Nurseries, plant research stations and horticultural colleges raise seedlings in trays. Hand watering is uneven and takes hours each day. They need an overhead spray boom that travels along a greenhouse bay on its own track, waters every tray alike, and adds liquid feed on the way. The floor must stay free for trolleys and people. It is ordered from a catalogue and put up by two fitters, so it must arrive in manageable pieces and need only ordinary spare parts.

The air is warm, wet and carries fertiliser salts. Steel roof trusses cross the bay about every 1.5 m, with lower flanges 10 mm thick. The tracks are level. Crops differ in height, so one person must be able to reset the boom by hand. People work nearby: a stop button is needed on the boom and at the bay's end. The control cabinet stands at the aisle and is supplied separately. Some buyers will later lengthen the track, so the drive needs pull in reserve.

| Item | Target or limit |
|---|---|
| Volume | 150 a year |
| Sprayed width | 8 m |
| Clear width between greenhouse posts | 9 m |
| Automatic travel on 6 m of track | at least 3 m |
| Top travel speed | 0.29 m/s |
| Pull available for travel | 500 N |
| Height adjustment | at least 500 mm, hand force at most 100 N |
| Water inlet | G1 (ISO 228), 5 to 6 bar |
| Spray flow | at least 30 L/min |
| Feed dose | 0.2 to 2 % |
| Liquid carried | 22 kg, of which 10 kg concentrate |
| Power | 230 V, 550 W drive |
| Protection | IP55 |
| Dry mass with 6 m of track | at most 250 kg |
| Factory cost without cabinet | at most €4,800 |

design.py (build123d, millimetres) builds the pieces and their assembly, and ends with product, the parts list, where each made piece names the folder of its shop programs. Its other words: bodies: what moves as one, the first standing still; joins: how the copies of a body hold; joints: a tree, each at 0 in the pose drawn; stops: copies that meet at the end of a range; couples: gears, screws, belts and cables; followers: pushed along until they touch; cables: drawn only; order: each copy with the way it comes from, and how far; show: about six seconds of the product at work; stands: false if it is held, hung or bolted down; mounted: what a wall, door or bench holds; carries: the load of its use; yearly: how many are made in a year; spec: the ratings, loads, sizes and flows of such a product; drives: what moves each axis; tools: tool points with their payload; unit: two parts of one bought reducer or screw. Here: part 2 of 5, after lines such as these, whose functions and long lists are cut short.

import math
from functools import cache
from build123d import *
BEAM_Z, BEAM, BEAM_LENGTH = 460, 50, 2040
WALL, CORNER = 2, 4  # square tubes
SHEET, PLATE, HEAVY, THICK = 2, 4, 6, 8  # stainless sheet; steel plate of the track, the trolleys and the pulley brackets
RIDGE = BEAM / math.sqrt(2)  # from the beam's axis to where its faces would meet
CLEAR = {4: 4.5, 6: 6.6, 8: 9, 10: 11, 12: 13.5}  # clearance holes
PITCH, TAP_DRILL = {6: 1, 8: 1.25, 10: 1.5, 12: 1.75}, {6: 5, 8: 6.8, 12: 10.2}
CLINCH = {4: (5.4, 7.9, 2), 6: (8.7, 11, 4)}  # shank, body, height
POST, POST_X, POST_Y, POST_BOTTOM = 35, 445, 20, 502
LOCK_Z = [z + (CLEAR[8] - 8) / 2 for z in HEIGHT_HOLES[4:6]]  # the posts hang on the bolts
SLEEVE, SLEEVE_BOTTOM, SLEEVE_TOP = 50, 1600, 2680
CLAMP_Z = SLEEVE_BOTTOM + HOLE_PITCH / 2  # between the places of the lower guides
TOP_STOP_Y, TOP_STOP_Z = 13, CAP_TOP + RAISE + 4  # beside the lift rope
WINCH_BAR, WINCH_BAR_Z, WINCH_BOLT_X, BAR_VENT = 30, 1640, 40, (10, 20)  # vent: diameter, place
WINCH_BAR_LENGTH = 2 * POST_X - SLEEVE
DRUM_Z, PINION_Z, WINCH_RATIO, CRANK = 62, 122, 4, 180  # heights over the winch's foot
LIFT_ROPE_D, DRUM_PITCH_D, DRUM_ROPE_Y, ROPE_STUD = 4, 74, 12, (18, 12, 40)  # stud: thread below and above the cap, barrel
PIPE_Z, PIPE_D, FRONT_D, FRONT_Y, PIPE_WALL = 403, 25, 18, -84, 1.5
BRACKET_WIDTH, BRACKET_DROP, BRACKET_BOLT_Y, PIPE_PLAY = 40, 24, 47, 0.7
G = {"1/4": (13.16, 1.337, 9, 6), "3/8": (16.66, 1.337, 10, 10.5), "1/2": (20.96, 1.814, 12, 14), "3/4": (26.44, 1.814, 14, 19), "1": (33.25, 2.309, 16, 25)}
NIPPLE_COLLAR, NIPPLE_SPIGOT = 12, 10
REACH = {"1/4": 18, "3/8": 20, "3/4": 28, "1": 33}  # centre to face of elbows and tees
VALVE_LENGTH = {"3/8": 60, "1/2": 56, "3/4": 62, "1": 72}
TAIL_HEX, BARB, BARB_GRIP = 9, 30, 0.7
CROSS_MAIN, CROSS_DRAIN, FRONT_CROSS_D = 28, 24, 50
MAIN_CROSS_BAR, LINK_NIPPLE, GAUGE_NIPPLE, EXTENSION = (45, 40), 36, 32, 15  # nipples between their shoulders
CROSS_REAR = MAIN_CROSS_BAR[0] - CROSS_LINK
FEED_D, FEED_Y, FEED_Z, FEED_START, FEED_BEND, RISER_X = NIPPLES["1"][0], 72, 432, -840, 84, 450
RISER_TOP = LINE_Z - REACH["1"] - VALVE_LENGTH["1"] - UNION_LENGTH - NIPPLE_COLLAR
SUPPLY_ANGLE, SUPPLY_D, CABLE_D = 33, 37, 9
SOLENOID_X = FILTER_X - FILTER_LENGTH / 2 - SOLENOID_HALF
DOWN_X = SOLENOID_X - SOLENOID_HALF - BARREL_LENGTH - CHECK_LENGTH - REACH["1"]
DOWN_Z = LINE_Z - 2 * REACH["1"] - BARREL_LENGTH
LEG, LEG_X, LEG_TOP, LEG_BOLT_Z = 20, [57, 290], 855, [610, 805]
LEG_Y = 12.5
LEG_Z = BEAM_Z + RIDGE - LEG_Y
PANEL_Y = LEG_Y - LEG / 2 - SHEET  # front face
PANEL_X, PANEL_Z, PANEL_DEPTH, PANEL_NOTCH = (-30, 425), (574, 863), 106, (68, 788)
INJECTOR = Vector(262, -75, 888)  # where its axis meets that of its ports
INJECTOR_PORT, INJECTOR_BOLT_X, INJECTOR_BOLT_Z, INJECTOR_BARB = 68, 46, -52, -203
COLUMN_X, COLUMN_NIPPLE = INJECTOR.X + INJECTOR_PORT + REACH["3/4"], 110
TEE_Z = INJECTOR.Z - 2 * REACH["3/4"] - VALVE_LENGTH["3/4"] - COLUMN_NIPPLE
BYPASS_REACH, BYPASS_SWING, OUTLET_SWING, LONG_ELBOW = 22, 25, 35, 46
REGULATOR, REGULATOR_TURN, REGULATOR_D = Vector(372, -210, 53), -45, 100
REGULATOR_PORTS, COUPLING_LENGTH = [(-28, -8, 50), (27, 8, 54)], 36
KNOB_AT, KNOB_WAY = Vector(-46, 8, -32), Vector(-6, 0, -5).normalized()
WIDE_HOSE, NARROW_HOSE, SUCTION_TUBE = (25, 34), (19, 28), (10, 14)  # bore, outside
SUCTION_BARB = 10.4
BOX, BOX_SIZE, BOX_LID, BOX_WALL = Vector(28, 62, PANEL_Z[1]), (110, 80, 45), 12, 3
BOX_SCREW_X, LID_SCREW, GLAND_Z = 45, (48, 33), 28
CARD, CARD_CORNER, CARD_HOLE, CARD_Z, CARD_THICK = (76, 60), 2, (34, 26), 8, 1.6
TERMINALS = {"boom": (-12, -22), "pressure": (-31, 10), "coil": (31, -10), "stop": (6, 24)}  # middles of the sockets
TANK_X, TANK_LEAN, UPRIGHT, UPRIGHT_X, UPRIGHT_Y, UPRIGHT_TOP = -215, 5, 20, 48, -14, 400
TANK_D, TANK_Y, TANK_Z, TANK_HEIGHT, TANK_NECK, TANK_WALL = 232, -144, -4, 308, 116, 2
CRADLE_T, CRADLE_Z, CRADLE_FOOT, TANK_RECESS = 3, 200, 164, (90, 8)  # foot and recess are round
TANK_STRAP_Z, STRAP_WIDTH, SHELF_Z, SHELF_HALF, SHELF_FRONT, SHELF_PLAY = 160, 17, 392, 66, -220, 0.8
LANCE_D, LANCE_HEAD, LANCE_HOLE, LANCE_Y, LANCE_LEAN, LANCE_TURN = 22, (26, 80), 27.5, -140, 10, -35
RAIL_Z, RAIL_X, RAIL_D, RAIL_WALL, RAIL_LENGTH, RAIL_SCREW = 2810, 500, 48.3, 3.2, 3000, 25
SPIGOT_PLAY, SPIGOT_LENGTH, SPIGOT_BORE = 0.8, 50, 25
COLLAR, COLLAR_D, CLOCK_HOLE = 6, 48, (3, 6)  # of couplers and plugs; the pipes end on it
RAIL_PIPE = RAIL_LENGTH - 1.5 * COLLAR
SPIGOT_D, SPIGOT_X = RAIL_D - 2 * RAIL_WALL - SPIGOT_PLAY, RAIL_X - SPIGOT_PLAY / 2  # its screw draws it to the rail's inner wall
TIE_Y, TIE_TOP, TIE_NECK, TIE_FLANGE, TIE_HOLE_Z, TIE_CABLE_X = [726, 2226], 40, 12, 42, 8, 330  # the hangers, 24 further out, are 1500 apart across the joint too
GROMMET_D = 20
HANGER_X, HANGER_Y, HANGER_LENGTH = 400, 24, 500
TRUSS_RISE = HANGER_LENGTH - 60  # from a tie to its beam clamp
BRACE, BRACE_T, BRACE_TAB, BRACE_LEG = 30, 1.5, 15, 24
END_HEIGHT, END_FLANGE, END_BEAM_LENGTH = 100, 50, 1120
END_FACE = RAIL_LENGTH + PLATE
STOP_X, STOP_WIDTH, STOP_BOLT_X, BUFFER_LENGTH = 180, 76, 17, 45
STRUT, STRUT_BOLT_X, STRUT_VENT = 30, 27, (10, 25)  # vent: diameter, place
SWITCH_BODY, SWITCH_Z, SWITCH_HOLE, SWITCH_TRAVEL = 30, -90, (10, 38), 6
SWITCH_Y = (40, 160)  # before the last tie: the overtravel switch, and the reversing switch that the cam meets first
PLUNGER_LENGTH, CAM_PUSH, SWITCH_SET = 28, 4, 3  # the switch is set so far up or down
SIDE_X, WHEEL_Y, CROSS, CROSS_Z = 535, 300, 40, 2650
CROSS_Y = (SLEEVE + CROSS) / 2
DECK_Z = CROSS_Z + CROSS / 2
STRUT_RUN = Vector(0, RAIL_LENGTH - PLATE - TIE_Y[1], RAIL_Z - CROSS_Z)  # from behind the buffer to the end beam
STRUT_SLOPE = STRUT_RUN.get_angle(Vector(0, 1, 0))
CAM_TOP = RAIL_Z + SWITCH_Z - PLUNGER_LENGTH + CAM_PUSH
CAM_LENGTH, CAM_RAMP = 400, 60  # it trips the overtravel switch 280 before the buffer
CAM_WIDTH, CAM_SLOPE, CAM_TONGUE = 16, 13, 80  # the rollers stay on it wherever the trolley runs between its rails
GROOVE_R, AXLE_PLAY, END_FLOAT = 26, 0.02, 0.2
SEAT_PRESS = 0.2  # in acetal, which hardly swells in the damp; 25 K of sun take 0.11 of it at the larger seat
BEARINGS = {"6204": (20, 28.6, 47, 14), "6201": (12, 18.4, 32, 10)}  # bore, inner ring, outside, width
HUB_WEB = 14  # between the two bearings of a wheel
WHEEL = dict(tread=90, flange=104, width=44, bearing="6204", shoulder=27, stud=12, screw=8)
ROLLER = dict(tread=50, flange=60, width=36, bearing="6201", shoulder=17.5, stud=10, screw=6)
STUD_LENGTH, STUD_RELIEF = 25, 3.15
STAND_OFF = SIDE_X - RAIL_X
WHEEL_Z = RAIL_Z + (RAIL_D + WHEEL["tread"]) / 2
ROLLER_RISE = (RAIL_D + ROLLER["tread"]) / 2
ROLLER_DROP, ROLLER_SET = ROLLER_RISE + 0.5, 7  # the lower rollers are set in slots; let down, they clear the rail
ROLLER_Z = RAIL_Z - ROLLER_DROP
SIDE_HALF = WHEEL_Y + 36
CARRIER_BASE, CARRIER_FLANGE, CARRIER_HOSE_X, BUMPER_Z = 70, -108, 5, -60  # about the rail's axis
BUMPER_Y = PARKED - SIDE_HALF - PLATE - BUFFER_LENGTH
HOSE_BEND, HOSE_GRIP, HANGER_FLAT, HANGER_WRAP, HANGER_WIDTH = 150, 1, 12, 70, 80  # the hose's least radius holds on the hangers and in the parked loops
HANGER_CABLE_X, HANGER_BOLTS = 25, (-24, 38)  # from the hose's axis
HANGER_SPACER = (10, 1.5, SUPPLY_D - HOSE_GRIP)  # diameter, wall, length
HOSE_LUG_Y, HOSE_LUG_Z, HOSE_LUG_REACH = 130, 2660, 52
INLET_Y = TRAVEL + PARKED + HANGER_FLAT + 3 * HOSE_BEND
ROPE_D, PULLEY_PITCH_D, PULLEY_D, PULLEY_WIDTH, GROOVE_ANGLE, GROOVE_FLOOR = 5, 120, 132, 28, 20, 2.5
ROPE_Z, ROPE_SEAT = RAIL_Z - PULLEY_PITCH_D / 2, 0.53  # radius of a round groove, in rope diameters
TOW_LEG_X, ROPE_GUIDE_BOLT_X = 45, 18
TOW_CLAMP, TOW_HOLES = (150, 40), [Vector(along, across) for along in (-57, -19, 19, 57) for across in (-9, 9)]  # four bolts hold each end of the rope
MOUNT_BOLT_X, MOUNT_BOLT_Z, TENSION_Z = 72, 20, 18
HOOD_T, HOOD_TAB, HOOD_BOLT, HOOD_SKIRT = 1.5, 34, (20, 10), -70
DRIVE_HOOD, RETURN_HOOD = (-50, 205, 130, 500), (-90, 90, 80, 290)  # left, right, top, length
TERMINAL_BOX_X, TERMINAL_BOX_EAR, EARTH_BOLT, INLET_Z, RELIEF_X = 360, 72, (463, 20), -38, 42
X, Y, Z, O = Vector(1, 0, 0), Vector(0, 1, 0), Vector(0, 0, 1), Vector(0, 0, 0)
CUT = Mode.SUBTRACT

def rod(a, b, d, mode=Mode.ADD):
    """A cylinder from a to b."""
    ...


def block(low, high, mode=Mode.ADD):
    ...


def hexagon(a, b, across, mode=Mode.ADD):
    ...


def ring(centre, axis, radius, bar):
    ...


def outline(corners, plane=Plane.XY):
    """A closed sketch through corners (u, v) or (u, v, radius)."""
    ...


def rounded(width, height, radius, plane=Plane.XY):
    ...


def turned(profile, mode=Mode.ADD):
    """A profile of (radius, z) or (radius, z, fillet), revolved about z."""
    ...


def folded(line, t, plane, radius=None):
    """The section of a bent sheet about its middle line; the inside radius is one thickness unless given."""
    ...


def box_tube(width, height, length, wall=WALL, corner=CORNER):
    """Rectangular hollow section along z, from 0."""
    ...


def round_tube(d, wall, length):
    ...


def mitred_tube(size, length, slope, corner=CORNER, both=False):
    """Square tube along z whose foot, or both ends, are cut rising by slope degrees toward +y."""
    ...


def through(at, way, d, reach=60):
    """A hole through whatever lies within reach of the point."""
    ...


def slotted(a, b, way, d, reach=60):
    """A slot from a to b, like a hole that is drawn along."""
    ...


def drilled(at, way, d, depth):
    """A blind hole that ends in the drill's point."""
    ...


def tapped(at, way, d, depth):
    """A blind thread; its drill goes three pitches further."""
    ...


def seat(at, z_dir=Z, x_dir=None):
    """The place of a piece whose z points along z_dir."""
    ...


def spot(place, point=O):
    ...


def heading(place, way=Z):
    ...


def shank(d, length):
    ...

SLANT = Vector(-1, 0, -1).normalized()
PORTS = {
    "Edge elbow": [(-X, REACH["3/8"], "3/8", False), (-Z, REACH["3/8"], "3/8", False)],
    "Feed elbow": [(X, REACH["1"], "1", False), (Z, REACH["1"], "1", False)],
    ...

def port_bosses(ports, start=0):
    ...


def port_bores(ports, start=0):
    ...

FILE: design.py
# ---------------------------------------------------------------- filter, solenoid valve, regulator, injector
@cache
def make_filter_head():
    """Water falls round the screen and leaves through its middle"""
    with BuildPart() as head:
        turned([(0, -32), (40, -32), (40, 24, 10), (0, 24)])
        port_bosses(PORTS["Filter head"], 30)
        turned([(20, -32), (35, -32), (35, 17), (20, 17)], CUT)
        rod(X * -38, O, 31)
        rod(Z * -32, Z * 17, 32, CUT)
        port_bores(PORTS["Filter head"][:1], 30)
        port_bores(PORTS["Filter head"][1:])
        rod(Y * 36, Y * 50, 20)
        rod(Y * 30, Y * 50, G["1/4"][3], CUT)
        rod(Y * 40, Y * 50, G["1/4"][0], CUT)
    return head.part


@cache
def make_filter_bowl():
    with BuildPart() as bowl:
        turned([(35, -32), (40, -32), (43, -35), (43, -55), (39, -58), (36, -190, 20), (0, -190), (0, -186), (32, -186, 10)])
        with Locations((0, 0, -45)), PolarLocations(43, 12):
            Box(4, 5, 18)
    return bowl.part


@cache
def make_filter_screen():
    with BuildPart() as screen:
        turned([(16, -32), (20, -32), (20, -186), (0, -186), (0, -180), (16, -180)])
        for z in (-70, -108, -146):
            for way in (X, Y):
                extrude(rounded(10, 30, 2, Plane(Z * z, x_dir=Z.cross(way), z_dir=way)), 25, both=True, mode=CUT)
    return screen.part


@cache
def make_gauge():
    d, _, length, bore = G["1/4"]
    with BuildPart() as gauge:
        turned([(0, -length), (d / 2, -length), (d / 2, 0), (8, 0), (8, 12), (30, 12, 3), (30, 34), (33, 34), (33, 40), (29, 40), (29, 38), (0, 38)])
        rod(Z * -length, Z * 14, bore, CUT)
        block((-1, -4, 38), (1, 24, 39))
    return gauge.part


@cache
def make_pressure_switch():
    d, _, length, bore = G["1/4"]
    with BuildPart() as switch:
        turned([(0, -length), (d / 2, -length), (d / 2, 0), (11, 0), (11, 40, 3), (5, 42), (5, 50), (0, 50)])
        hexagon(O, Z * 14, 24)
        rod(Z * -length, Z * 8, bore, CUT)
    return switch.part


@cache
def make_solenoid_valve():
    """The inlet leads to the ring chamber under the diaphragm, the outlet from the seat in its middle."""
    inlet, outlet = PORTS["Solenoid valve"]
    with BuildPart() as body:
        turned([(0, -24), (38, -24, 12), (38, 45), (56, 45), (56, 54), (0, 54)])
        port_bosses([inlet, outlet], 30)
        turned([(17, -17), (34, -17), (34, 54), (0, 54), (0, 49), (17, 49)], CUT)
        rod(X * -36, O, 30)
        rod(Z * -14, Z * 50, 27, CUT)
        port_bores([inlet], 30)
        port_bores([outlet])
    return body.part


COIL_X = 44


@cache
def make_valve_bonnet():
    """With its throttle knob, six screws and the coil's boss."""
    with BuildPart() as bonnet:
        turned([(34, 54), (54, 54), (54, 58), (57, 58), (57, 70, 4), (22, 79), (21, 88), (16, 92), (16, 138), (20, 143), (20, 150), (0, 150), (0, 66), (34, 66)])
        with Locations((0, 0, 147)), PolarLocations(20, 6):
            Cylinder(5, 6)
        with Locations((0, 0, 71)), PolarLocations(48, 6, 30):
            Cylinder(4.5, 6)
        rod((COIL_X, 0, 68), (COIL_X, 0, 82), 20)
    return bonnet.part


@cache
def make_valve_coil():
    with BuildPart() as coil:
        turned([(0, 0), (14, 0), (14, 34, 2), (0, 34)])
        rod((0, 0, 22), (0, 20, 22), 9)
    return coil.part


@cache
def make_valve_diaphragm():
    with BuildPart() as diaphragm:
        turned([(0, 49), (33.9, 49), (33.9, 52), (18, 52), (16, 57), (0, 57)])
    return diaphragm.part


@cache
def make_regulator():
    """Round brass body with two upward ports, a vent screw between them and a drain plug below; its stepped cover faces -y."""
    d, _, length, bore = G["3/4"]
    with BuildPart() as body:
        rod(Y * -28, Y * 28, REGULATOR_D)
        fillet(body.edges().filter_by(GeomType.CIRCLE), 9)
        rod(Y * 10, Y * 19, REGULATOR_D + 4)
        revolve(outline([(0, -28), (39, -28), (39, -34, 2), (33, -34), (33, -32), (31, -32), (31, -36, 2), (18, -36), (18, -38, 1), (0, -38)]), Axis.Y)
        hexagon(Y * -38, Y * -43, 17)
        rod((0, 6, 40), (0, 6, 55), 9)
        hexagon((0, 6, 55), (0, 6, 60), 11)
        drain = Vector(3, 0, -2).normalized()
        hexagon(drain * 40, drain * 58, 11)
        for x, y, z in REGULATOR_PORTS:
            rod((x, y, 10), (x, y, z), d + 7)
        rod(KNOB_AT - KNOB_WAY * 25, KNOB_AT, 26)
        rod(Y * -20, Y * 20, 46, CUT)
        rod(KNOB_AT - KNOB_WAY * 13, KNOB_AT, 8, CUT)
        for x, y, z in REGULATOR_PORTS:
            rod((x, y, 0), (x, y, z), bore, CUT)
            rod((x, y, z - length - 1), (x, y, z), d, CUT)
    return body.part


@cache
def make_regulator_knob():
    with BuildPart() as knob:
        turned([(0, 0), (12, 0), (12, 10), (15, 10), (15, 16, 2), (0, 16)])
        shank(8, 10)
    return knob.part


@cache
def make_injector_body():
    """The inlet leads under the large piston, the outlet from the small piston's cylinder."""
    inlet, outlet = PORTS["Injector body"]
    with BuildPart() as body:
        turned([(0, -16), (45, -16, 5), (53, 30), (55, 74), (55, 96), (0, 96)])
        port_bosses([inlet, outlet], 38)
        turned([(33, -11), (41, -11), (48, 30), (48, 96), (0, 96), (0, 84), (33, 84)], CUT)
        rod(X * -47, X * -20, 24)
        rod(Z * -11, Z * 90, 60, CUT)
        port_bores([inlet], 38)
        port_bores([outlet], 20)
        through(O, Z, 16)
    return body.part


@cache
def make_injector_bell():
    with BuildPart() as bell:
        turned([(55, 74), (64, 74, 2), (64, 100, 3), (58, 108), (55, 172), (53.5, 228, 20), (24, 243), (0, 243), (0, 238), (22, 238), (48, 224, 15), (48, 96), (55, 96)])
        for k in range(20):
            rib = Plane.XZ.rotated((0, 0, 18 * k))
            extrude(outline([(53, 102), (63.5, 102), (63, 114), (54.5, 174), (53, 174)], rib), 3.5, both=True)
    return bell.part


@cache
def make_bleed_button():
    with BuildPart() as button:
        turned([(0, 243), (24, 243), (24, 248), (12, 259, 10), (0, 259)])
    return button.part


@cache
def make_injector_piston():
    """Stepped motor piston with its valve ports, rod and dosing plunger"""
    with BuildPart() as piston:
        turned([(0, -120), (7.9, -120), (7.9, -106), (4, -104), (4, -11), (10, -11), (6, 40), (29.9, 40), (29.9, 132), (47.9, 136), (47.9, 150), (26, 150), (26, 46), (4, 46), (4, 168), (0, 168)])
        with Locations((0, 0, 142)), PolarLocations(38.5, 2, 90):
            Cylinder(6, 30, mode=CUT)
        with Locations((0, 0, 43)), PolarLocations(16, 2):
            Cylinder(7, 10, mode=CUT)
        block((-3, -30, 160), (3, 30, 166))
    return piston.part


@cache
def make_injector_collar():
    with BuildPart() as collar:
        turned([(8, -16), (37, -16), (36, -30), (30, -56), (8, -56)])
    return collar.part


@cache
def make_injector_lock_ring():
    with BuildPart() as lock:
        turned([(8, -56), (26, -56), (26, -68), (8, -68)])
    return lock.part


@cache
def make_dosing_sleeve():
    """With the suction valve's chamber, its nut and the barb."""
    barb = SUCTION_BARB / 2
    with BuildPart() as sleeve:
        turned([(8, -68), (24, -68), (26, -100), (24, -158), (20, -162), (20, -176), (12, INJECTOR_BARB), (barb, INJECTOR_BARB), (barb, INJECTOR_BARB - 14), (3, INJECTOR_BARB - 14), (3, -180), (8, -170)])
        with Locations((0, 0, -115)), PolarLocations(27, 10):
            Cylinder(3.5, 76, mode=CUT)
    return sleeve.part


@cache
def make_injector_bracket():
    back = PANEL_Y - INJECTOR.Y
    with BuildPart() as bracket:
        block((-55, back - 14, -72), (55, back, -31))
        block((-22, 15, -56), (22, back - 14, -31))
        turned([(0, -30), (36, -30), (30, -56), (0, -56)], CUT)
        for x in (-INJECTOR_BOLT_X, INJECTOR_BOLT_X):
            through((x, back, INJECTOR_BOLT_Z), Y, CLEAR[6])
    return bracket.part


# ---------------------------------------------------------------- dosing plate and valve box
@cache
def make_plate_leg():
    with BuildPart() as leg:
        mitred_tube(LEG, LEG_TOP - LEG_Z, -45, 3)
        for z in LEG_BOLT_Z:
            through(Z * (z - LEG_Z), Y, CLEAR[6])
    return leg.part


@cache
def make_line_rest():
    """Reaches back from the left leg; the far end of the valve line lies in its notch, from which it lifts with the union undone. About the line's axis"""
    leg, pipe = LEG_Y - FEED_Y, G["1"][0]
    with BuildPart() as rest:
        extrude(outline([(leg - 6, -55, 3), (leg + 10, -55, 10), (25, -28, 8), (25, -9, 2), (leg - 6, -9, 3)]), CRADLE_T)
        through(Y * PIPE_PLAY / 2, Z, pipe + PIPE_PLAY)
    return rest.part


@cache
def make_dosing_plate():
    """Carries the injector in front and the valve box on top; the solenoid valve stands in its slot."""
    (left, right), (bottom, top), (notch_x, notch_z), face = PANEL_X, PANEL_Z, PANEL_NOTCH, PANEL_Y + SHEET / 2
    with BuildPart() as plate:
        extrude(folded([(face, bottom), (face, top - SHEET / 2), (PANEL_DEPTH, top - SHEET / 2)], SHEET, Plane.YZ), 2 * right, both=True)
        tab = LEG_X[0] - 13
        front = [(left, top + 1), (left, notch_z, 6), (notch_x, notch_z, 6), (notch_x, bottom + 116, 6), (tab, bottom + 92, 6), (tab, bottom, 6), (right, bottom, 12), (right, top + 1)]
        extrude(outline(front, Plane.XZ), 2 * PANEL_DEPTH, both=True, mode=Mode.INTERSECT)
        with BuildSketch(Plane.XY.offset(top)):
            with Locations((SOLENOID_X, FEED_Y + 50)):
                SlotCenterToCenter(100, 82, rotation=90)
        extrude(amount=-2 * SHEET, mode=CUT)
        for x in LEG_X:
            for z in LEG_BOLT_Z:
                through((x, face, z), Y, CLEAR[6], SHEET)
        for side in (-1, 1):
            through((INJECTOR.X + side * INJECTOR_BOLT_X, face, INJECTOR.Z + INJECTOR_BOLT_Z), Y, CLINCH[6][0], SHEET)
            through(BOX + X * side * BOX_SCREW_X, Z, CLINCH[4][0], 2 * SHEET)
    return plate.part


def corners(pair):
    return [Vector(i * pair[0], j * pair[1]) for i in (-1, 1) for j in (-1, 1)]


GLANDS = {"boom": (Vector(TERMINALS["boom"][0], BOX_SIZE[1] / 2, GLAND_Z), Y, 16), "pressure": (Vector(-BOX_SIZE[0] / 2, TERMINALS["pressure"][1], GLAND_Z), -X, 12), "coil": (Vector(BOX_SIZE[0] / 2, TERMINALS["coil"][1], GLAND_Z), X, 12)}


@cache
def make_valve_box():
    length, width, height = BOX_SIZE
    with BuildPart() as box:
        extrude(rounded(length, width, 6), height)
        extrude(rounded(length - 2 * BOX_WALL, width - 2 * BOX_WALL, 3, Plane.XY.offset(BOX_WALL)), height, mode=CUT)
        for p in corners(LID_SCREW):
            rod(p, p + Z * height, 10)
            rod(p + Z * (height - 12), p + Z * height, 4, CUT)
        for p in corners(CARD_HOLE):
            rod(p, p + Z * CARD_Z, 7)
            rod(p + Z * 2, p + Z * CARD_Z, 3, CUT)
        for x in (-BOX_SCREW_X, BOX_SCREW_X):
            through(X * x, Z, CLEAR[4], 5)
        for at, way, d in GLANDS.values():
            through(at, way, d, BOX_WALL + 1)
    return box.part


@cache
def make_valve_box_lid():
    length, width, _ = BOX_SIZE
    with BuildPart() as lid:
        extrude(rounded(length, width, 6), BOX_LID)
        fillet(lid.edges().group_by(Axis.Z)[-1], 2)
        extrude(rounded(length - 2 * BOX_WALL, width - 2 * BOX_WALL, 3), BOX_LID - BOX_WALL, mode=CUT)
        for p in corners(LID_SCREW):
            rod(p, p + Z * (BOX_LID - 1), 10)
            through(p, Z, CLEAR[4])
            rod(p + Z * (BOX_LID - 4), p + Z * BOX_LID, 8.4, CUT)
        through(O, Z, 16.2)
    return lid.part


@cache
def make_valve_card():
    """RS-485 node that switches the solenoid and reads the pressure switch"""
    with BuildPart() as card:
        extrude(rounded(*CARD, CARD_CORNER), CARD_THICK)
        for p in corners(CARD_HOLE):
            through(p, Z, 3.2)
    return card.part


@cache
def make_stop_switch():
    with BuildPart() as switch:
        turned([(0, -22), (7, -22), (7, -14), (8, -14), (8, 0), (10, 0), (10, 3), (7.5, 4), (7.5, 9), (4.1, 9), (4.1, -4), (0, -4)])
    return switch.part


@cache
def make_stop_knob():
    with BuildPart() as knob:
        turned([(0, 1), (4, 1), (4, 13.2), (8.5, 13.2), (8.5, 20, 1.5), (0, 20)])
    return knob.part


# ---------------------------------------------------------------- tank group, in the holder's leaning frame
@cache
def make_tank_upright():
    with BuildPart() as upright:
        mitred_tube(UPRIGHT, UPRIGHT_TOP, 45 - TANK_LEAN, 3)
    return upright.part


@cache
def make_tank_cradle():
    """The tank stands with its whole base on the foot, and leans in the hollow of its top flange"""
    back, foot, half = -(UPRIGHT + CRADLE_T) / 2, TANK_Z - CRADLE_T / 2, UPRIGHT_X + 4
    with BuildPart() as cradle:
        extrude(folded([(TANK_Y - CRADLE_FOOT, foot), (back, foot), (back, CRADLE_Z), (-50, CRADLE_Z)], CRADLE_T, Plane.YZ), CRADLE_FOOT, both=True)
        with BuildSketch() as plan:
            Rectangle(2 * half, -TANK_Y, align=(Align.CENTER, Align.MAX))
            with Locations((0, TANK_Y)):
                Circle(CRADLE_FOOT / 2)
        extrude(plan.sketch, 300, both=True, mode=Mode.INTERSECT)
        through((0, TANK_Y, CRADLE_Z), Z, TANK_D, CRADLE_T)
        extrude(rounded(56, 120, 12, Plane.XZ.shift_origin((0, 0, CRADLE_Z / 2))), 20, both=True, mode=CUT)
    return cradle.part


@cache
def make_tank_ring():
    """Stands in the recess of the tank's base, so that the tank can't slide off while its strap is away"""
    with BuildPart() as locator:
        round_tube(TANK_RECESS[0] - 4, 8, HEAVY)
    return locator.part


@cache
def make_tank_shelf():
    with BuildPart() as shelf:
        extrude(outline([(-SHELF_HALF, 14, 3), (-SHELF_HALF, SHELF_FRONT, 55), (SHELF_HALF, SHELF_FRONT, 55), (SHELF_HALF, 14, 3)]), SHEET)
        with BuildSketch():
            with Locations((0, SHELF_PLAY / 2)), GridLocations(2 * UPRIGHT_X, 0, 2, 1):  # it is welded lying against the uprights' front faces
                RectangleRounded(UPRIGHT + SHELF_PLAY, UPRIGHT + SHELF_PLAY, 3)
            with Locations((0, LANCE_Y)):
                Circle(LANCE_HOLE / 2)
        extrude(amount=SHEET, mode=CUT)
    return shelf.part


@cache
def make_tank():
    r, neck, top, t, recess, rise = TANK_D / 2, TANK_NECK / 2, TANK_HEIGHT, TANK_WALL, TANK_RECESS[0] / 2, TANK_RECESS[1]
    with BuildPart() as tank:
        turned([(0, rise), (recess - 1, rise), (recess, 0), (r, 0, 30), (r, top - 42, 38), (neck, top - 24), (neck, top - 17), (neck + 3, top - 15), (neck + 3, top - 12), (neck, top - 10), (neck, top),
                (neck - 3, top), (neck - 3, top - 25.2), (r - t, top - 43.5, 36), (r - t, t, 28), (recess + t, t), (recess + t - 1, rise + t), (0, rise + t)])
    return tank.part


@cache
def make_tank_strap():
    """A rubber band round the tank and both uprights, closed by a wire hook beside the left one."""
    centres = [(Vector(0, TANK_Y), TANK_D / 2), (Vector(UPRIGHT_X + UPRIGHT / 2 - 3, UPRIGHT / 2 - 3), 3), (Vector(3 - UPRIGHT_X - UPRIGHT / 2, UPRIGHT / 2 - 3), 3)]
    normals = []
    for (a, ra), (b, rb) in zip(centres, centres[1:] + centres[:1]):
        normals.append((b - a).normalized().rotate(Axis.Z, -math.degrees(math.acos((ra - rb) / (b - a).length))))
    with BuildPart() as strap:
        for extra, mode in ((3, Mode.ADD), (0, CUT)):
            with BuildSketch():
                with BuildLine():
                    for k, (centre, r) in enumerate(centres):
                        after, r_after = centres[(k + 1) % 3]
                        TangentArc(centre + normals[k - 1] * (r + extra), centre + normals[k] * (r + extra), tangent=Z.cross(normals[k - 1]))
                        Line(centre + normals[k] * (r + extra), after + normals[k] * (r_after + extra))
                make_face()
            extrude(amount=STRAP_WIDTH, mode=mode)
        run = Z.cross(normals[2])
        ring(centres[2][0] + normals[2] * 4.5 + run * 34 + Z * STRAP_WIDTH / 2, run, STRAP_WIDTH / 2 + 1.5, 2)
    return strap.part


LANCE_SLANT = math.radians(LANCE_LEAN)
LANCE_LENGTH = (SHELF_Z + SHEET - TANK_Z - TANK_WALL - LANCE_D / 2 * math.sin(LANCE_SLANT)) / math.cos(LANCE_SLANT)
LANCE_TOP = 4  # over the shelf


@cache
def make_suction_lance():
    """Stands on the tank's floor and leans in the shelf's hole. Its strainer ends 9 above the floor, which leaves 0.2 L."""
    r, head, socket, barb = LANCE_D / 2, LANCE_HEAD[0] / 2, -LANCE_HEAD[1], SUCTION_BARB / 2
    with BuildPart() as lance:
        turned([(r - 2, -LANCE_LENGTH), (r, -LANCE_LENGTH), (r, socket), (head, socket), (head, LANCE_TOP), (barb, LANCE_TOP), (barb, LANCE_TOP + 8), (3, LANCE_TOP + 8), (3, -4), (r - 2, -8)])
        with Locations((0, 0, -LANCE_LENGTH)), PolarLocations(r, 8, 22.5):
            Box(8, 2, 10, mode=CUT)
    return lance.part


# ---------------------------------------------------------------- where the plumbing lies
HOLDER = Pos(TANK_X, UPRIGHT_Y, BEAM_Z + RIDGE + UPRIGHT_Y) * Rot(TANK_LEAN, 0, 0)
LANCE = HOLDER * Pos(0, LANCE_Y, SHELF_Z + SHEET) * Rot(0, 0, LANCE_TURN) * Pos((LANCE_HEAD[0] / math.cos(LANCE_SLANT) - LANCE_HOLE) / 2, 0, 0) * Rot(0, -LANCE_LEAN, 0)
HANGING = Pos(REGULATOR) * Rot(0, 0, REGULATOR_TURN)
SWIVEL = Vector(FEED_START - NIPPLE_COLLAR - REACH["1"], FEED_Y + 2 * REACH["1"], FEED_Z)
SUPPLY_WAY = X.rotate(Axis.Y, -SUPPLY_ANGLE)
OUTLET_ELBOW = seat(INJECTOR - X * (INJECTOR_PORT + REACH["3/4"]), (-Z).rotate(Axis.X, -OUTLET_SWING), X)
BYPASS_ELBOW = Pos(COLUMN_X, INJECTOR.Y, TEE_Z - REACH["3/4"] - BYPASS_REACH) * Rot(0, 0, BYPASS_SWING)
BYPASS_WAY = heading(BYPASS_ELBOW, SLANT)
MANIFOLD_TEE = Vector(0, FRONT_Y, PIPE_Z + CROSS_MAIN + REACH["3/4"])
LONG_ELBOW_AT = MANIFOLD_TEE + Z * (REACH["3/4"] + LONG_ELBOW)
GAUGE_TEE = Vector(0, CROSS_REAR + GAUGE_NIPPLE + REACH["1/4"], PIPE_Z)
UNION = Pos(RISER_X, FEED_Y, RISER_TOP + NIPPLE_COLLAR)
INLET = Vector(CARRIER_HOSE_X - RAIL_X, POST_Y - INLET_Y, RAIL_Z + INLET_Z)
MAIN_TAILS = [seat(SWIVEL + SUPPLY_WAY * REACH["1"], SUPPLY_WAY, Y), seat((DOWN_X + REACH["1"], FEED_Y, DOWN_Z), X, Y)]
INLET_TAIL, INLET_NUT = seat(INLET, -Z, -Y), 18
TEE_TAIL = seat((COLUMN_X, INJECTOR.Y - REACH["3/4"], TEE_Z), -Y, X)
NARROW_TAILS = [OUTLET_ELBOW * Pos(0, 0, REACH["3/4"]), seat(MANIFOLD_TEE + X * REACH["3/4"], X, -Y),
                seat(BYPASS_ELBOW.position + BYPASS_WAY * (BYPASS_REACH + VALVE_LENGTH["3/4"]), BYPASS_WAY, heading(BYPASS_ELBOW, -Y)), seat(LONG_ELBOW_AT + X * REACH["3/4"], X, Z)]
COUPLINGS = [HANGING * Pos(*port) * Rot(0, 0, turn) for port, turn in zip(REGULATOR_PORTS, (200, 0))]
BARBS = {"wide": [MAIN_TAILS[1] * Pos(0, 0, TAIL_HEX), COUPLINGS[0] * Pos(0, 0, COUPLING_LENGTH), COUPLINGS[1] * Pos(0, 0, COUPLING_LENGTH), TEE_TAIL * Pos(0, 0, TAIL_HEX)],
         "narrow": [place * Pos(0, 0, TAIL_HEX) for place in NARROW_TAILS], "supply": [MAIN_TAILS[0] * Pos(0, 0, TAIL_HEX), INLET_TAIL * Pos(0, 0, INLET_NUT)]}
HOSES = {  # first barb, points on the way, last barb, section, length on each barb
    "Regulator hose": (BARBS["wide"][0], [(75, 66, 585), (125, 42, 538), (172, 2, 524), (215, -50, 553), (236, -118, 600), (240, -176, 590), (254, -198, 505), (292, -196, 350), (330, -195, 230)], BARBS["wide"][1], WIDE_HOSE, BARB),
    "Riser hose": (BARBS["wide"][2], [(392, -218, 340), (384, -210, 520), (370, -200, 625)], BARBS["wide"][3], WIDE_HOSE, BARB),
    "Injector hose": (BARBS["narrow"][0], [(178, -160, 755), (212, -188, 690), (275, -186, 628), (330, -165, 560), (352, -132, 502), (318, -104, 459), (240, -88, 451), (140, -84, 457)], BARBS["narrow"][1], NARROW_HOSE, BARB),
    "Bypass hose": (BARBS["narrow"][2], [(246, -130, 484), (202, -140, 466), (160, -126, 486), (118, -96, 522)], BARBS["narrow"][3], NARROW_HOSE, BARB),
    "Suction tube": (LANCE * Pos(0, 0, LANCE_TOP), [(-203, -199, 899), (-168, -225, 891), (-132, -245, 840), (-104, -258, 748), (-63, -268, 659), (15, -275, 579), (112, -280, 513), (200, -275, 452), (250, -258, 402), (246, -225, 388),
                                            (214, -188, 435), (192, -166, 505), (190, -152, 565), (196, -134, 622), (214, -104, 644), (244, -80, 642)], seat(INJECTOR + Z * INJECTOR_BARB, -Z), SUCTION_TUBE, 14),
}


def arc_pair(a, leaving, b, arriving):
    """Two tangent arcs from a to b."""
    chord, mean, spread = b - a, leaving + arriving, 2 * (1 - leaving.dot(arriving))
    arm = (math.sqrt(chord.dot(mean) ** 2 + spread * chord.dot(chord)) - chord.dot(mean)) / spread
    meet = (a + b + (leaving - arriving) * arm) / 2
    TangentArc(a, meet, tangent=leaving)
    TangentArc(b, meet, tangent=-arriving)


@cache
def make_hose(name):
    """Straight on each barb, and hanging through its points in between."""
    first, between, last, (bore, outside), grip = HOSES[name]
    points = [spot(first, Z * grip), *map(Vector, between), spot(last, Z * grip)]
    curve = Edge.make_spline(points, [heading(first), -heading(last)], scale=False)
    with BuildPart() as hose:
        with BuildLine() as path:
            Line(first.position, points[0])
            for a, b in zip(points, points[1:]):
                arc_pair(a, curve.tangent_at(a), b, curve.tangent_at(b))
            Line(points[-1], last.position)
        with BuildSketch(Plane(first)):
            Circle(outside / 2)
            Circle(bore / 2, mode=CUT)
        sweep(path=path.wire())
    return hose.part


# ---------------------------------------------------------------- track
@cache
def make_rail():
    with BuildPart() as rail:
        round_tube(RAIL_D, RAIL_WALL, RAIL_PIPE)
        for z in (RAIL_SCREW, RAIL_PIPE - RAIL_SCREW):
            rod(Z * z, Z * z + X * RAIL_D, CLEAR[8], CUT)
    return rail.part


SPIGOT_END, SPIGOT_SCREW = COLLAR / 2 + SPIGOT_LENGTH, COLLAR / 2 + RAIL_SCREW  # from the collar's middle
SPIGOT_PROFILE = [(SPIGOT_D / 2 - 1, SPIGOT_END), (SPIGOT_D / 2, SPIGOT_END - 1), (SPIGOT_D / 2, COLLAR / 2), (COLLAR_D / 2, COLLAR / 2)]
PLUG_FLOOR = 21


def spigot_holes(*screws):
    """A pin in the collar's hole turns the threads into line with the holes in the pipes."""
    drilled(X * COLLAR_D / 2, -X, *CLOCK_HOLE)
    for z in screws:
        rod((SPIGOT_D / 2, 0, z), (0, 0, z), 8, CUT)


@cache
def make_rail_coupler():
    with BuildPart() as coupler:
        turned([(SPIGOT_BORE / 2, SPIGOT_END), *SPIGOT_PROFILE, *[(r, -z) for r, z in SPIGOT_PROFILE[::-1]], (SPIGOT_BORE / 2, -SPIGOT_END)])
        spigot_holes(-SPIGOT_SCREW, SPIGOT_SCREW)
    return coupler.part


@cache
def make_rail_plug():
    """Gives the rail's end an M12 thread for the end beam."""
    bore = SPIGOT_BORE / 2
    with BuildPart() as plug:
        turned([(bore, SPIGOT_END), *SPIGOT_PROFILE, (COLLAR_D / 2, -COLLAR / 2), (6, -COLLAR / 2), (6, PLUG_FLOOR - (bore - 6) * math.tan(math.radians(20))), (bore, PLUG_FLOOR)])
        spigot_holes(SPIGOT_SCREW)
    return plug.part


@cache
def make_rail_tie():
    """An angle between the rails, necked at its ends to pass between wheel and roller."""
    half = [(RAIL_X, -TIE_NECK), (RAIL_X, TIE_NECK), (RAIL_X - 42, TIE_NECK, 10), (HANGER_X + 30, TIE_TOP - 12, 6), (HANGER_X + 30, TIE_TOP + 1)]
    with BuildPart() as tie:
        extrude(folded([(PLATE / 2, -TIE_NECK), (PLATE / 2, TIE_TOP - PLATE / 2), (TIE_FLANGE, TIE_TOP - PLATE / 2)], PLATE, Plane.YZ), RAIL_X, both=True)
        extrude(outline(half + [(-x, *rest) for x, *rest in half[::-1]], Plane.XZ), 2 * TIE_FLANGE, both=True, mode=Mode.INTERSECT)
        for side in (-1, 1):
            through(X * side * RAIL_X, Y, RAIL_D)
            through((side * HANGER_X, HANGER_Y, TIE_TOP), Z, CLEAR[10], 2 * PLATE)
            through((STOP_X + side * STOP_BOLT_X, 0, TIE_HOLE_Z), Y, CLEAR[8])
            through((side * TIE_CABLE_X, 0, TIE_HOLE_Z), Y, GROMMET_D)
            through((side * ROPE_GUIDE_BOLT_X, 0, TIE_HOLE_Z), Y, CLEAR[6])
    return tie.part


def sway_brace(run):
    """An angle from the foot of one hanger to the head of the next; its two tabs lie under their nuts."""
    t, edge, clear = BRACE_T, BRACE / 2 + 5, 12
    foot, head = Vector(BRACE_TAB, 0, t / 2), Vector(run - BRACE_TAB, 0, TRUSS_RISE - t / 2)
    extrude(folded([(-BRACE_TAB, foot.Z), (foot.X, foot.Z), (head.X, head.Z), (run + BRACE_TAB, head.Z)], t, Plane.XZ), BRACE / 2, both=True)
    slope = (head - foot).normalized()
    extrude(folded([(0, 0), (edge, 0), (edge, -BRACE_LEG)], t, Plane(foot + slope * clear, x_dir=Y, z_dir=slope)), (head - foot).length - 2 * clear, dir=slope)
    for at in (O, Vector(run, 0, TRUSS_RISE)):
        through(at, Z, CLEAR[10], 2 * t)


@cache
def make_cross_brace():
    with BuildPart() as brace:
        sway_brace(2 * HANGER_X)
    return brace.part


@cache
def make_long_brace():
    with BuildPart() as brace:
        sway_brace(TIE_Y[1] - TIE_Y[0])
    return brace.part


@cache
def make_rope_guide():
    """In the flat, about the rails' middle. On a long track the upper strand sags into its notch and the lower one into its hook, over which the tow clamp passes."""
    upper, lower = PULLEY_PITCH_D / 2, -PULLEY_PITCH_D / 2
    hook = [(-48, lower - 40, 12), (30, lower - 40, 8), (30, lower - 18, 3), (0, lower - 26, 8), (-27, lower - 18, 5), (-27, lower + 30, 8), (30, lower + 30, 6)]
    notch = [(30, upper + 12, 4), (12, upper + 12, 4), (0, upper - 20, 6), (-12, upper + 12, 4), (-30, upper + 12, 4), (-48, 0, 20)]
    with BuildPart() as guide:
        extrude(outline(hook + notch), THICK)
        for side in (-1, 1):
            through((side * ROPE_GUIDE_BOLT_X, TIE_HOLE_Z), Z, CLEAR[6])
    return guide.part


@cache
def make_grommet():
    r = GROMMET_D / 2
    with BuildPart() as grommet:
        turned([(r - 3, 2), (r + 2, 2), (r + 2, 0), (r, 0), (r, -PLATE), (r + 0.6, -PLATE), (r - 1, -PLATE - 3), (r - 3, -PLATE - 3)])
    return grommet.part


@cache
def make_beam_clamp():
    """Ductile iron clamp for the truss's flange, with its set screw and the retaining strap that hooks over the flange's far edge."""
    with BuildPart() as clamp:
        extrude(outline([(-13, 0, 3), (42, 0, 3), (42, 10), (13, 10, 3), (13, 32, 3), (42, 32), (42, 46, 3), (-13, 46, 3)], Plane.YZ), 11, both=True)
        rod((0, 29, 20), (0, 29, 58), 10)
        hexagon((0, 29, 58), (0, 29, 64), 16)
        extrude(folded([(40, 9), (74, 9), (74, 21), (58, 21)], SHEET, Plane.YZ), 10, both=True)
        through(O, Z, 10)
    return clamp.part


def hood_bolts(hood):
    return [(hood[0] - HOOD_BOLT[0], HOOD_BOLT[1]), (hood[1] + HOOD_BOLT[0], HOOD_BOLT[1])]


def end_holes(strut_x, cover):
    """For the rails, the stop's strut and the hood."""
    return [hole for side in (-1, 1) for hole in ((side * SPIGOT_X, 0, CLEAR[12]), (strut_x + side * STRUT_BOLT_X, 0, CLEAR[8]))] + [(*p, CLEAR[6]) for p in hood_bolts(cover)]


DRIVE_BEAM_HOLES = end_holes(-STOP_X, DRIVE_HOOD) + [hole for side in (-1, 1) for hole in ((MOUNT_BOLT_X, side * MOUNT_BOLT_Z, CLEAR[10]), (TERMINAL_BOX_X + side * TERMINAL_BOX_EAR, 0, CLEAR[6]))] + [(*EARTH_BOLT, CLEAR[6])]
RETURN_BEAM_HOLES = end_holes(STOP_X, RETURN_HOOD) + [(0, side * TENSION_Z, CLEAR[10]) for side in (-1, 1)]


def end_beam(holes):
    """A channel along x, open toward +y; its back is at y = 0."""
    flange = (END_HEIGHT - PLATE) / 2
    extrude(folded([(END_FLANGE, -flange), (PLATE / 2, -flange), (PLATE / 2, flange), (END_FLANGE, flange)], PLATE, Plane.YZ), END_BEAM_LENGTH / 2, both=True)
    for x, z, d in holes:
        through((x, 0, z), Y, d)


@cache
def make_drive_beam():
    with BuildPart() as beam:
        end_beam(DRIVE_BEAM_HOLES)
    return beam.part


@cache
def make_return_beam():
    with BuildPart() as beam:
        end_beam(RETURN_BEAM_HOLES)
    return beam.part


@cache
def make_inlet_plate():
    """Holds the inlet valve upright, so that the hose hangs straight from it, and beside it the gland that relieves the boom cable."""
    top = INLET_Y - END_FACE
    with BuildPart() as plate:
        extrude(outline([(-40, top), (-30, -30, 15), (RELIEF_X + 16, -30, 15), (RELIEF_X + 26, top)]), PLATE)
        through(O, Z, 34)
        through(X * RELIEF_X, Z, 16.5)
    return plate.part


@cache
def make_stop_bracket():
    """A channel that hangs from the last tie, with the buffer in it and both limit switches on its long side."""
    side, bottom, wide = (STOP_WIDTH - PLATE) / 2, CROSS_Z - RAIL_Z - 24, -SWITCH_Y[1] - 20
    with BuildPart() as bracket:
        extrude(folded([(-side, -30), (-side, -PLATE / 2), (side, -PLATE / 2), (side, wide)], PLATE, Plane.XY), 200, both=True)
        extrude(outline([(1, bottom), (1, 24), (-30, 24, 4), (-30, -10, 4), (wide, -38, 4), (wide, SWITCH_Z, 4), (-30, SWITCH_Z - 28, 4), (-30, bottom, 4)], Plane.YZ), STOP_WIDTH, both=True, mode=Mode.INTERSECT)
        for k in (-1, 1):
            through((k * STOP_BOLT_X, 0, TIE_HOLE_Z), Y, CLEAR[8], 2 * PLATE)
            for y in SWITCH_Y:
                screw = Vector(side, k * SWITCH_HOLE[0] - y, SWITCH_Z + SWITCH_HOLE[1])
                slotted(screw - Z * SWITCH_SET, screw + Z * SWITCH_SET, X, CLEAR[4], PLATE)
        through(Z * (CROSS_Z - RAIL_Z), Y, CLEAR[8], 2 * PLATE)
    return bracket.part


@cache
def make_stop_strut():
    """Leads a blow on the buffer into the end beam."""
    with BuildPart() as strut:
        mitred_tube(STRUT, STRUT_RUN.length, -STRUT_SLOPE, both=True)
        through((0, STRUT / 2, STRUT_VENT[1]), Y, STRUT_VENT[0], 2 * WALL)  # zinc drains here
    return strut.part


@cache
def make_strut_foot():
    with BuildPart() as foot:
        extrude(rounded(STOP_WIDTH + 4, STRUT + 14, 5), PLATE)
        through(O, Z, 14)  # vents the strut in the zinc bath
        for side in (-1, 1):
            through(X * side * STRUT_BOLT_X, Z, CLEAR[8])
    return foot.part


@cache
def make_buffer():
    with BuildPart() as buffer:
        turned([(0, 0), (20, 0), (20, BUFFER_LENGTH, 6), (0, BUFFER_LENGTH)])
        shank(8, 18)
    return buffer.part


@cache
def make_limit_switch():
    """EN 50047 housing, head down."""
    half = SWITCH_BODY / 2
    with BuildPart() as switch:
        extrude(rounded(SWITCH_BODY, SWITCH_BODY + 1, 3), 58)
        rod(O, Z * -8, 20)
        rod(Z * 58, Z * 70, 16)
        rod(Z * -8, Z * 8, 10.1, CUT)
        for k in (-1, 1):
            through((half, k * SWITCH_HOLE[0], SWITCH_HOLE[1]), X, 4.2)
    return switch.part


@cache
def make_switch_plunger():
    with BuildPart() as plunger:
        rod(Z * 1, Z * (8 - PLUNGER_LENGTH), 10)
        rod((-2.5, 0, 6 - PLUNGER_LENGTH), (2.5, 0, 6 - PLUNGER_LENGTH), 12)
    return plunger.part

# ---------------------------------------------------------------- trolley
@cache
def make_side_plate():
    """In the flat, about the middle of the cross beams."""
    wheel, roller = WHEEL_Z - CROSS_Z, ROLLER_Z - CROSS_Z
    half = [(85, -32, 20), (SIDE_HALF, roller - 30, 20), (SIDE_HALF, wheel + 30, 25), (WHEEL_Y - 32, wheel + 30, 25), (WHEEL_Y - 50, roller + 35, 30), (40, 50, 40)]
    with BuildPart() as plate:
        extrude(outline(half + [(-x, *rest) for x, *rest in half[::-1]]), HEAVY)
        for side in (-1, 1):
            through((side * WHEEL_Y, wheel), Z, WHEEL["stud"] + 0.3)
            slotted((side * WHEEL_Y, roller + 1), (side * WHEEL_Y, roller - ROLLER_SET), Z, ROLLER["stud"] + 0.3)
            through((side * CROSS_Y, 0), Z, 24)  # zinc drains from the cross beams
    return plate.part


@cache
def make_cross_beam():
    with BuildPart() as beam:
        box_tube(CROSS, CROSS, 2 * SIDE_X)
    return beam.part


@cache
def make_post_sleeve():
    with BuildPart() as sleeve:
        box_tube(SLEEVE, SLEEVE, SLEEVE_TOP - SLEEVE_BOTTOM)
        for z in LOCK_Z:
            through(Z * (z - SLEEVE_BOTTOM), Y, CLEAR[8])
        through((0, TOP_STOP_Y, TOP_STOP_Z - SLEEVE_BOTTOM), X, CLEAR[8])
        through((-SLEEVE / 2, 0, CLAMP_Z - SLEEVE_BOTTOM), X, CLEAR[8], 2 * WALL)
    return sleeve.part


@cache
def make_sleeve_mouth():
    """Guides the post, and catches its guides at the lowest setting."""
    with BuildPart() as mouth:
        extrude(rounded(SLEEVE + 10, SLEEVE + 10, 6), PLATE)
        extrude(rounded(POST + 1, POST + 1, 3), PLATE, mode=CUT)
    return mouth.part


@cache
def make_tow_plate():
    """About the rope. Its leg stands aside, so that the rope guides' hooks pass under it."""
    foot, half, shelf = DECK_Z - ROPE_Z, CROSS_Y + CROSS / 2 - 6, -(ROPE_D + HEAVY) / 2
    end, edge = TOW_CLAMP[0] / 2, -TOW_CLAMP[1] / 2
    with BuildPart() as plate:
        extrude(folded([(edge, shelf), (TOW_LEG_X, shelf), (TOW_LEG_X, foot)], HEAVY, Plane.XZ, 1.5 * HEAVY), end, both=True)
        extrude(outline([(-half, foot), (half, foot), (end, -36, 10), (end, 0), (-end, 0), (-end, -36, 10)], Plane.YZ), 2 * TOW_LEG_X, both=True, mode=Mode.INTERSECT)
        for p in TOW_HOLES:
            through((p.Y, p.X, shelf), Z, CLEAR[6], HEAVY)
    return plate.part


@cache
def make_rope_clamp():
    with BuildPart() as clamp:
        extrude(rounded(*TOW_CLAMP, 6), HEAVY)
        for p in TOW_HOLES:
            through(p, Z, CLEAR[6])
    return clamp.part


@cache
def make_switch_cam():
    """An angle that stands on the cross beams. The rollers run on its flange, which ends in a tongue that is bent down as a ramp. About the rollers' track."""
    top, back, web = CAM_TOP - DECK_Z - PLATE / 2, 6 - CROSS_Y - CROSS / 2, CAM_WIDTH / 2 + 2 * PLATE
    drop = CAM_RAMP * math.tan(math.radians(CAM_SLOPE))
    with BuildPart() as cam:
        extrude(folded([(web, 0), (web, top), (-CAM_WIDTH / 2, top)], PLATE, Plane.XZ.offset(-back)), CAM_LENGTH - CAM_TONGUE - back, dir=Y)
        extrude(folded([(back, top), (CAM_LENGTH - CAM_RAMP, top), (CAM_LENGTH, top - drop)], PLATE, Plane.YZ), CAM_WIDTH / 2, both=True)
    return cam.part


@cache
def make_hose_lug():
    """Stands out from the side plate. About the hose that it grips."""
    tip = HANGER_BOLTS[0] - 12
    with BuildPart() as lug:
        extrude(outline([(HOSE_LUG_REACH, -25), (HOSE_LUG_REACH, 25), (tip, HANGER_FLAT, 6), (tip, -HANGER_FLAT, 6)]), PLATE)
        for x in HANGER_BOLTS:
            through(X * x, Z, CLEAR[6])
    return lug.part


@cache
def make_push_pad():
    """On the side plate's rear edge, under the rail: it meets the hose trolley's buffer while the wheels are still 45 apart."""
    with BuildPart() as pad:
        extrude(outline([(-STAND_OFF - HEAVY - 5, -24, 4), (24, -24, 10), (24, 24, 10), (-STAND_OFF - HEAVY - 5, 24, 4)]), PLATE)
    return pad.part


@cache
def make_carrier_plate():
    """Two rollers above the rail and one below; its flange takes the hose hanger, and its tongue the buffer. About the rail's axis."""
    web, floor, top, tab = -STAND_OFF - PLATE / 2, CARRIER_FLANGE + PLATE / 2, ROLLER_RISE + 18, BUMPER_Y - PLATE / 2
    waist, half, tip, tongue = 26, CARRIER_BASE + 18, CARRIER_HOSE_X + HANGER_BOLTS[1] + 12, 20
    side = [(waist, floor - PLATE), (waist, -ROLLER_DROP, 20), (half, top - 30, 16), (half, top, 16)]
    with BuildPart() as plate:
        extrude(folded([(web, top), (web, floor), (tip, floor)], PLATE, Plane.XZ), half, both=True)
        extrude(outline(side + [(-y, *rest) for y, *rest in side[::-1]], Plane.YZ), 2 * tip, both=True, mode=Mode.INTERSECT)
        extrude(folded([(0, floor), (tab, floor), (tab, BUMPER_Z + tongue)], PLATE, Plane.YZ), tongue, both=True)
        for y in (-CARRIER_BASE, CARRIER_BASE):
            through((0, y, ROLLER_RISE), X, ROLLER["stud"] + 0.3)
        slotted(Z * (1 - ROLLER_DROP), Z * -(ROLLER_DROP + ROLLER_SET), X, ROLLER["stud"] + 0.3)
        for x in HANGER_BOLTS:
            through((CARRIER_HOSE_X + x, 0, floor), Z, CLEAR[6], PLATE)
        through((0, tab, BUMPER_Z), Y, CLEAR[8], PLATE)
    return plate.part


HANGER_TOP, HANGER_R = -HANGER_SPACER[2], HOSE_BEND - SUPPLY_D / 2


@cache
def make_hose_hanger():
    """A rolled saddle for hose and cable. Two bolts draw it up until the hose is gripped; z = 0 is the plate that it hangs from."""
    wrap, centre = math.radians(HANGER_WRAP), Vector(HANGER_FLAT, HANGER_TOP - HANGER_R)
    with BuildPart() as hanger:
        with BuildSketch(Plane.YZ.offset(sum(HANGER_BOLTS) / 2)) as section:
            with BuildLine():
                ends = []
                for r in (HANGER_R, HANGER_R - SHEET):
                    Line((0, centre.Y + r), centre + Y * r)
                    ends.append(CenterArc(centre, r, 90, -HANGER_WRAP) @ 1)
                tail = Vector(math.cos(wrap), -math.sin(wrap)) * 15
                Polyline(ends[0], ends[0] + tail, ends[1] + tail, ends[1])
                Line((0, HANGER_TOP), (0, HANGER_TOP - SHEET))
            make_face()
            mirror(about=Plane.YZ)
        extrude(section.sketch, HANGER_WIDTH / 2, both=True)
        for x in HANGER_BOLTS:
            through((x, 0, HANGER_TOP), Z, CLEAR[6], 2 * SHEET)
    return hanger.part


@cache
def make_hanger_spacer():
    with BuildPart() as spacer:
        round_tube(*HANGER_SPACER)
    return spacer.part


def bearing_seats(bearing, width):
    """The bore of a wheel: a seat from each side, and a web that touches the outer rings only."""
    _, inner, d, _ = BEARINGS[bearing]
    r = (d - SEAT_PRESS) / 2
    half = [(d / 2 - 3.5, HUB_WEB / 2), (r, HUB_WEB / 2), (r, width / 2 - 0.8), (r + 0.8, width / 2)]
    return [(x, -z) for x, z in half[::-1]] + half


def grooved_wheel(tread, flange, width, bearing, **_):
    r, half = flange / 2, width / 2
    turned(bearing_seats(bearing, width) + [(r - 1, half), (r, half - 1), (r, 1 - half), (r - 1, -half)])
    Torus(tread / 2 + GROOVE_R, GROOVE_R, mode=CUT)


@cache
def make_load_wheel():
    with BuildPart() as wheel:
        grooved_wheel(**WHEEL)
    return wheel.part


@cache
def make_guide_roller():
    with BuildPart() as roller:
        grooved_wheel(**ROLLER)
    return roller.part


def axle_profile(bearing, shoulder, stud, **_):
    """From the bearing end to the stud's tip; z = 0 is the wheel's middle."""
    bore, _, _, width = BEARINGS[bearing]
    r, end, root, tip = (bore - AXLE_PLAY) / 2, HUB_WEB / 2 + width, round(stud / 2 - 0.7 * PITCH[stud], 1), STAND_OFF + STUD_LENGTH
    return [(r - 0.5, -end - END_FLOAT), (r, 0.5 - end - END_FLOAT), (r, end), (shoulder / 2, end), (shoulder / 2, STAND_OFF), (root, STAND_OFF), (root, STAND_OFF + STUD_RELIEF), (stud / 2, STAND_OFF + STUD_RELIEF), (stud / 2, tip - (stud / 2 - root)), (root, tip)]


AXLE_TAP_DEPTH = 18


def stub_axle(sizes):
    profile = axle_profile(**sizes)
    turned([(0, profile[0][1]), *profile, (0, profile[-1][1])])
    tapped(Z * profile[0][1], Z, sizes["screw"], AXLE_TAP_DEPTH)


@cache
def make_wheel_axle():
    with BuildPart() as axle:
        stub_axle(WHEEL)
    return axle.part


@cache
def make_roller_axle():
    with BuildPart() as axle:
        stub_axle(ROLLER)
    return axle.part


# ---------------------------------------------------------------- winch
WINCH_BAR_HOLES = [WINCH_BAR_LENGTH / 2 + side * WINCH_BOLT_X for side in (-1, 1)]
WINCH_BAR_VENTS = [BAR_VENT[1], WINCH_BAR_LENGTH - BAR_VENT[1]]
WINCH_BOSS, DRUM_HALF, WINCH_GEARS, WINCH_FRONT = 12, 36, (-60, -48), -88


@cache
def make_winch_bar():
    """Between the sleeves."""
    with BuildPart() as bar:
        box_tube(WINCH_BAR, WINCH_BAR, WINCH_BAR_LENGTH)
        for z in WINCH_BAR_HOLES:
            through(Z * z, Y, CLEAR[8])
        for z in WINCH_BAR_VENTS:
            through(Z * z, Y, BAR_VENT[0])
    return bar.part


@cache
def make_winch():
    """Frame, gear cover and load brake, about its foot. The brake holds the load wherever the crank is let go."""
    drum, pinion, cheek = Z * DRUM_Z, Z * PINION_Z, DRUM_HALF + 0.5
    with BuildPart() as frame:
        extrude(outline([(-52, 0), (52, 0), (52, DRUM_Z, 20), (0, DRUM_Z + 40, 30), (-52, DRUM_Z, 20)], Plane.XZ), cheek + 3, both=True)
        block((-60, -cheek, 3), (60, cheek, PINION_Z), CUT)
        for extra, back, front, mode in ((3, -cheek - 3, WINCH_GEARS[0] - 6, Mode.ADD), (0, WINCH_GEARS[1] + 3, WINCH_GEARS[0] - 3, CUT)):
            for centre, d in ((drum, 102), (pinion, 44)):
                rod(centre + Y * back, centre + Y * front, d + 2 * extra, mode)
        rod(pinion + Y * (WINCH_GEARS[0] - 6), pinion + Y * WINCH_FRONT, 50)
        through(drum, Y, 16.2, 50)
        rod(pinion + Y * WINCH_FRONT, pinion + Y * WINCH_GEARS[0], 16.2, CUT)
        for side in (-1, 1):
            rod(X * side * WINCH_BOLT_X, (side * WINCH_BOLT_X, 0, WINCH_BOSS), 18)
            through(X * side * WINCH_BOLT_X, Z, 8, WINCH_BOSS)
    return frame.part


@cache
def make_winch_drum():
    """Along z, with its gear wheel and a bay for each rope."""
    barrel, wheel = (DRUM_PITCH_D - LIFT_ROPE_D) / 2, (PINION_Z - DRUM_Z) * WINCH_RATIO / (WINCH_RATIO + 1)
    half = [(8, DRUM_HALF), (48, DRUM_HALF), (48, DRUM_HALF - 3), (barrel, DRUM_HALF - 3), (barrel, 1.5), (48, 1.5)]
    with BuildPart() as drum:
        turned(half + [(r, -z) for r, z in half[::-1]])
        rod(Z * WINCH_GEARS[0], Z * (DRUM_HALF + 6), 16)
        rod(Z * WINCH_GEARS[0], Z * WINCH_GEARS[1], 2 * wheel - 0.5)
        for side in (-1, 1):
            for turn in range(1, 5):
                ring(Z * side * (DRUM_ROPE_Y + 4.5 * turn), Z, DRUM_PITCH_D / 2 - 0.3, LIFT_ROPE_D / 2)
    return drum.part


@cache
def make_winch_crank():
    """About the pinion's axis, which runs along y."""
    pinion, arm = (PINION_Z - DRUM_Z) / (WINCH_RATIO + 1), WINCH_FRONT - 0.5
    with BuildPart() as crank:
        rod(Y * WINCH_GEARS[1], Y * WINCH_GEARS[0], 2 * pinion - 0.5)
        rod(Y * WINCH_GEARS[0], Y * arm, 16)
        extrude(outline([(-15, -15, 12), (15, -15, 12), (11, CRANK + 11, 9), (-11, CRANK + 11, 9)], Plane.XZ.offset(-arm)), 6, dir=-Y)
        with Locations(seat((0, arm - 6, CRANK), -Y)):
            Cylinder(13, 90, align=(Align.CENTER, Align.CENTER, Align.MIN))
        fillet(crank.edges().sort_by(Axis.Y)[0], 8)
    return crank.part
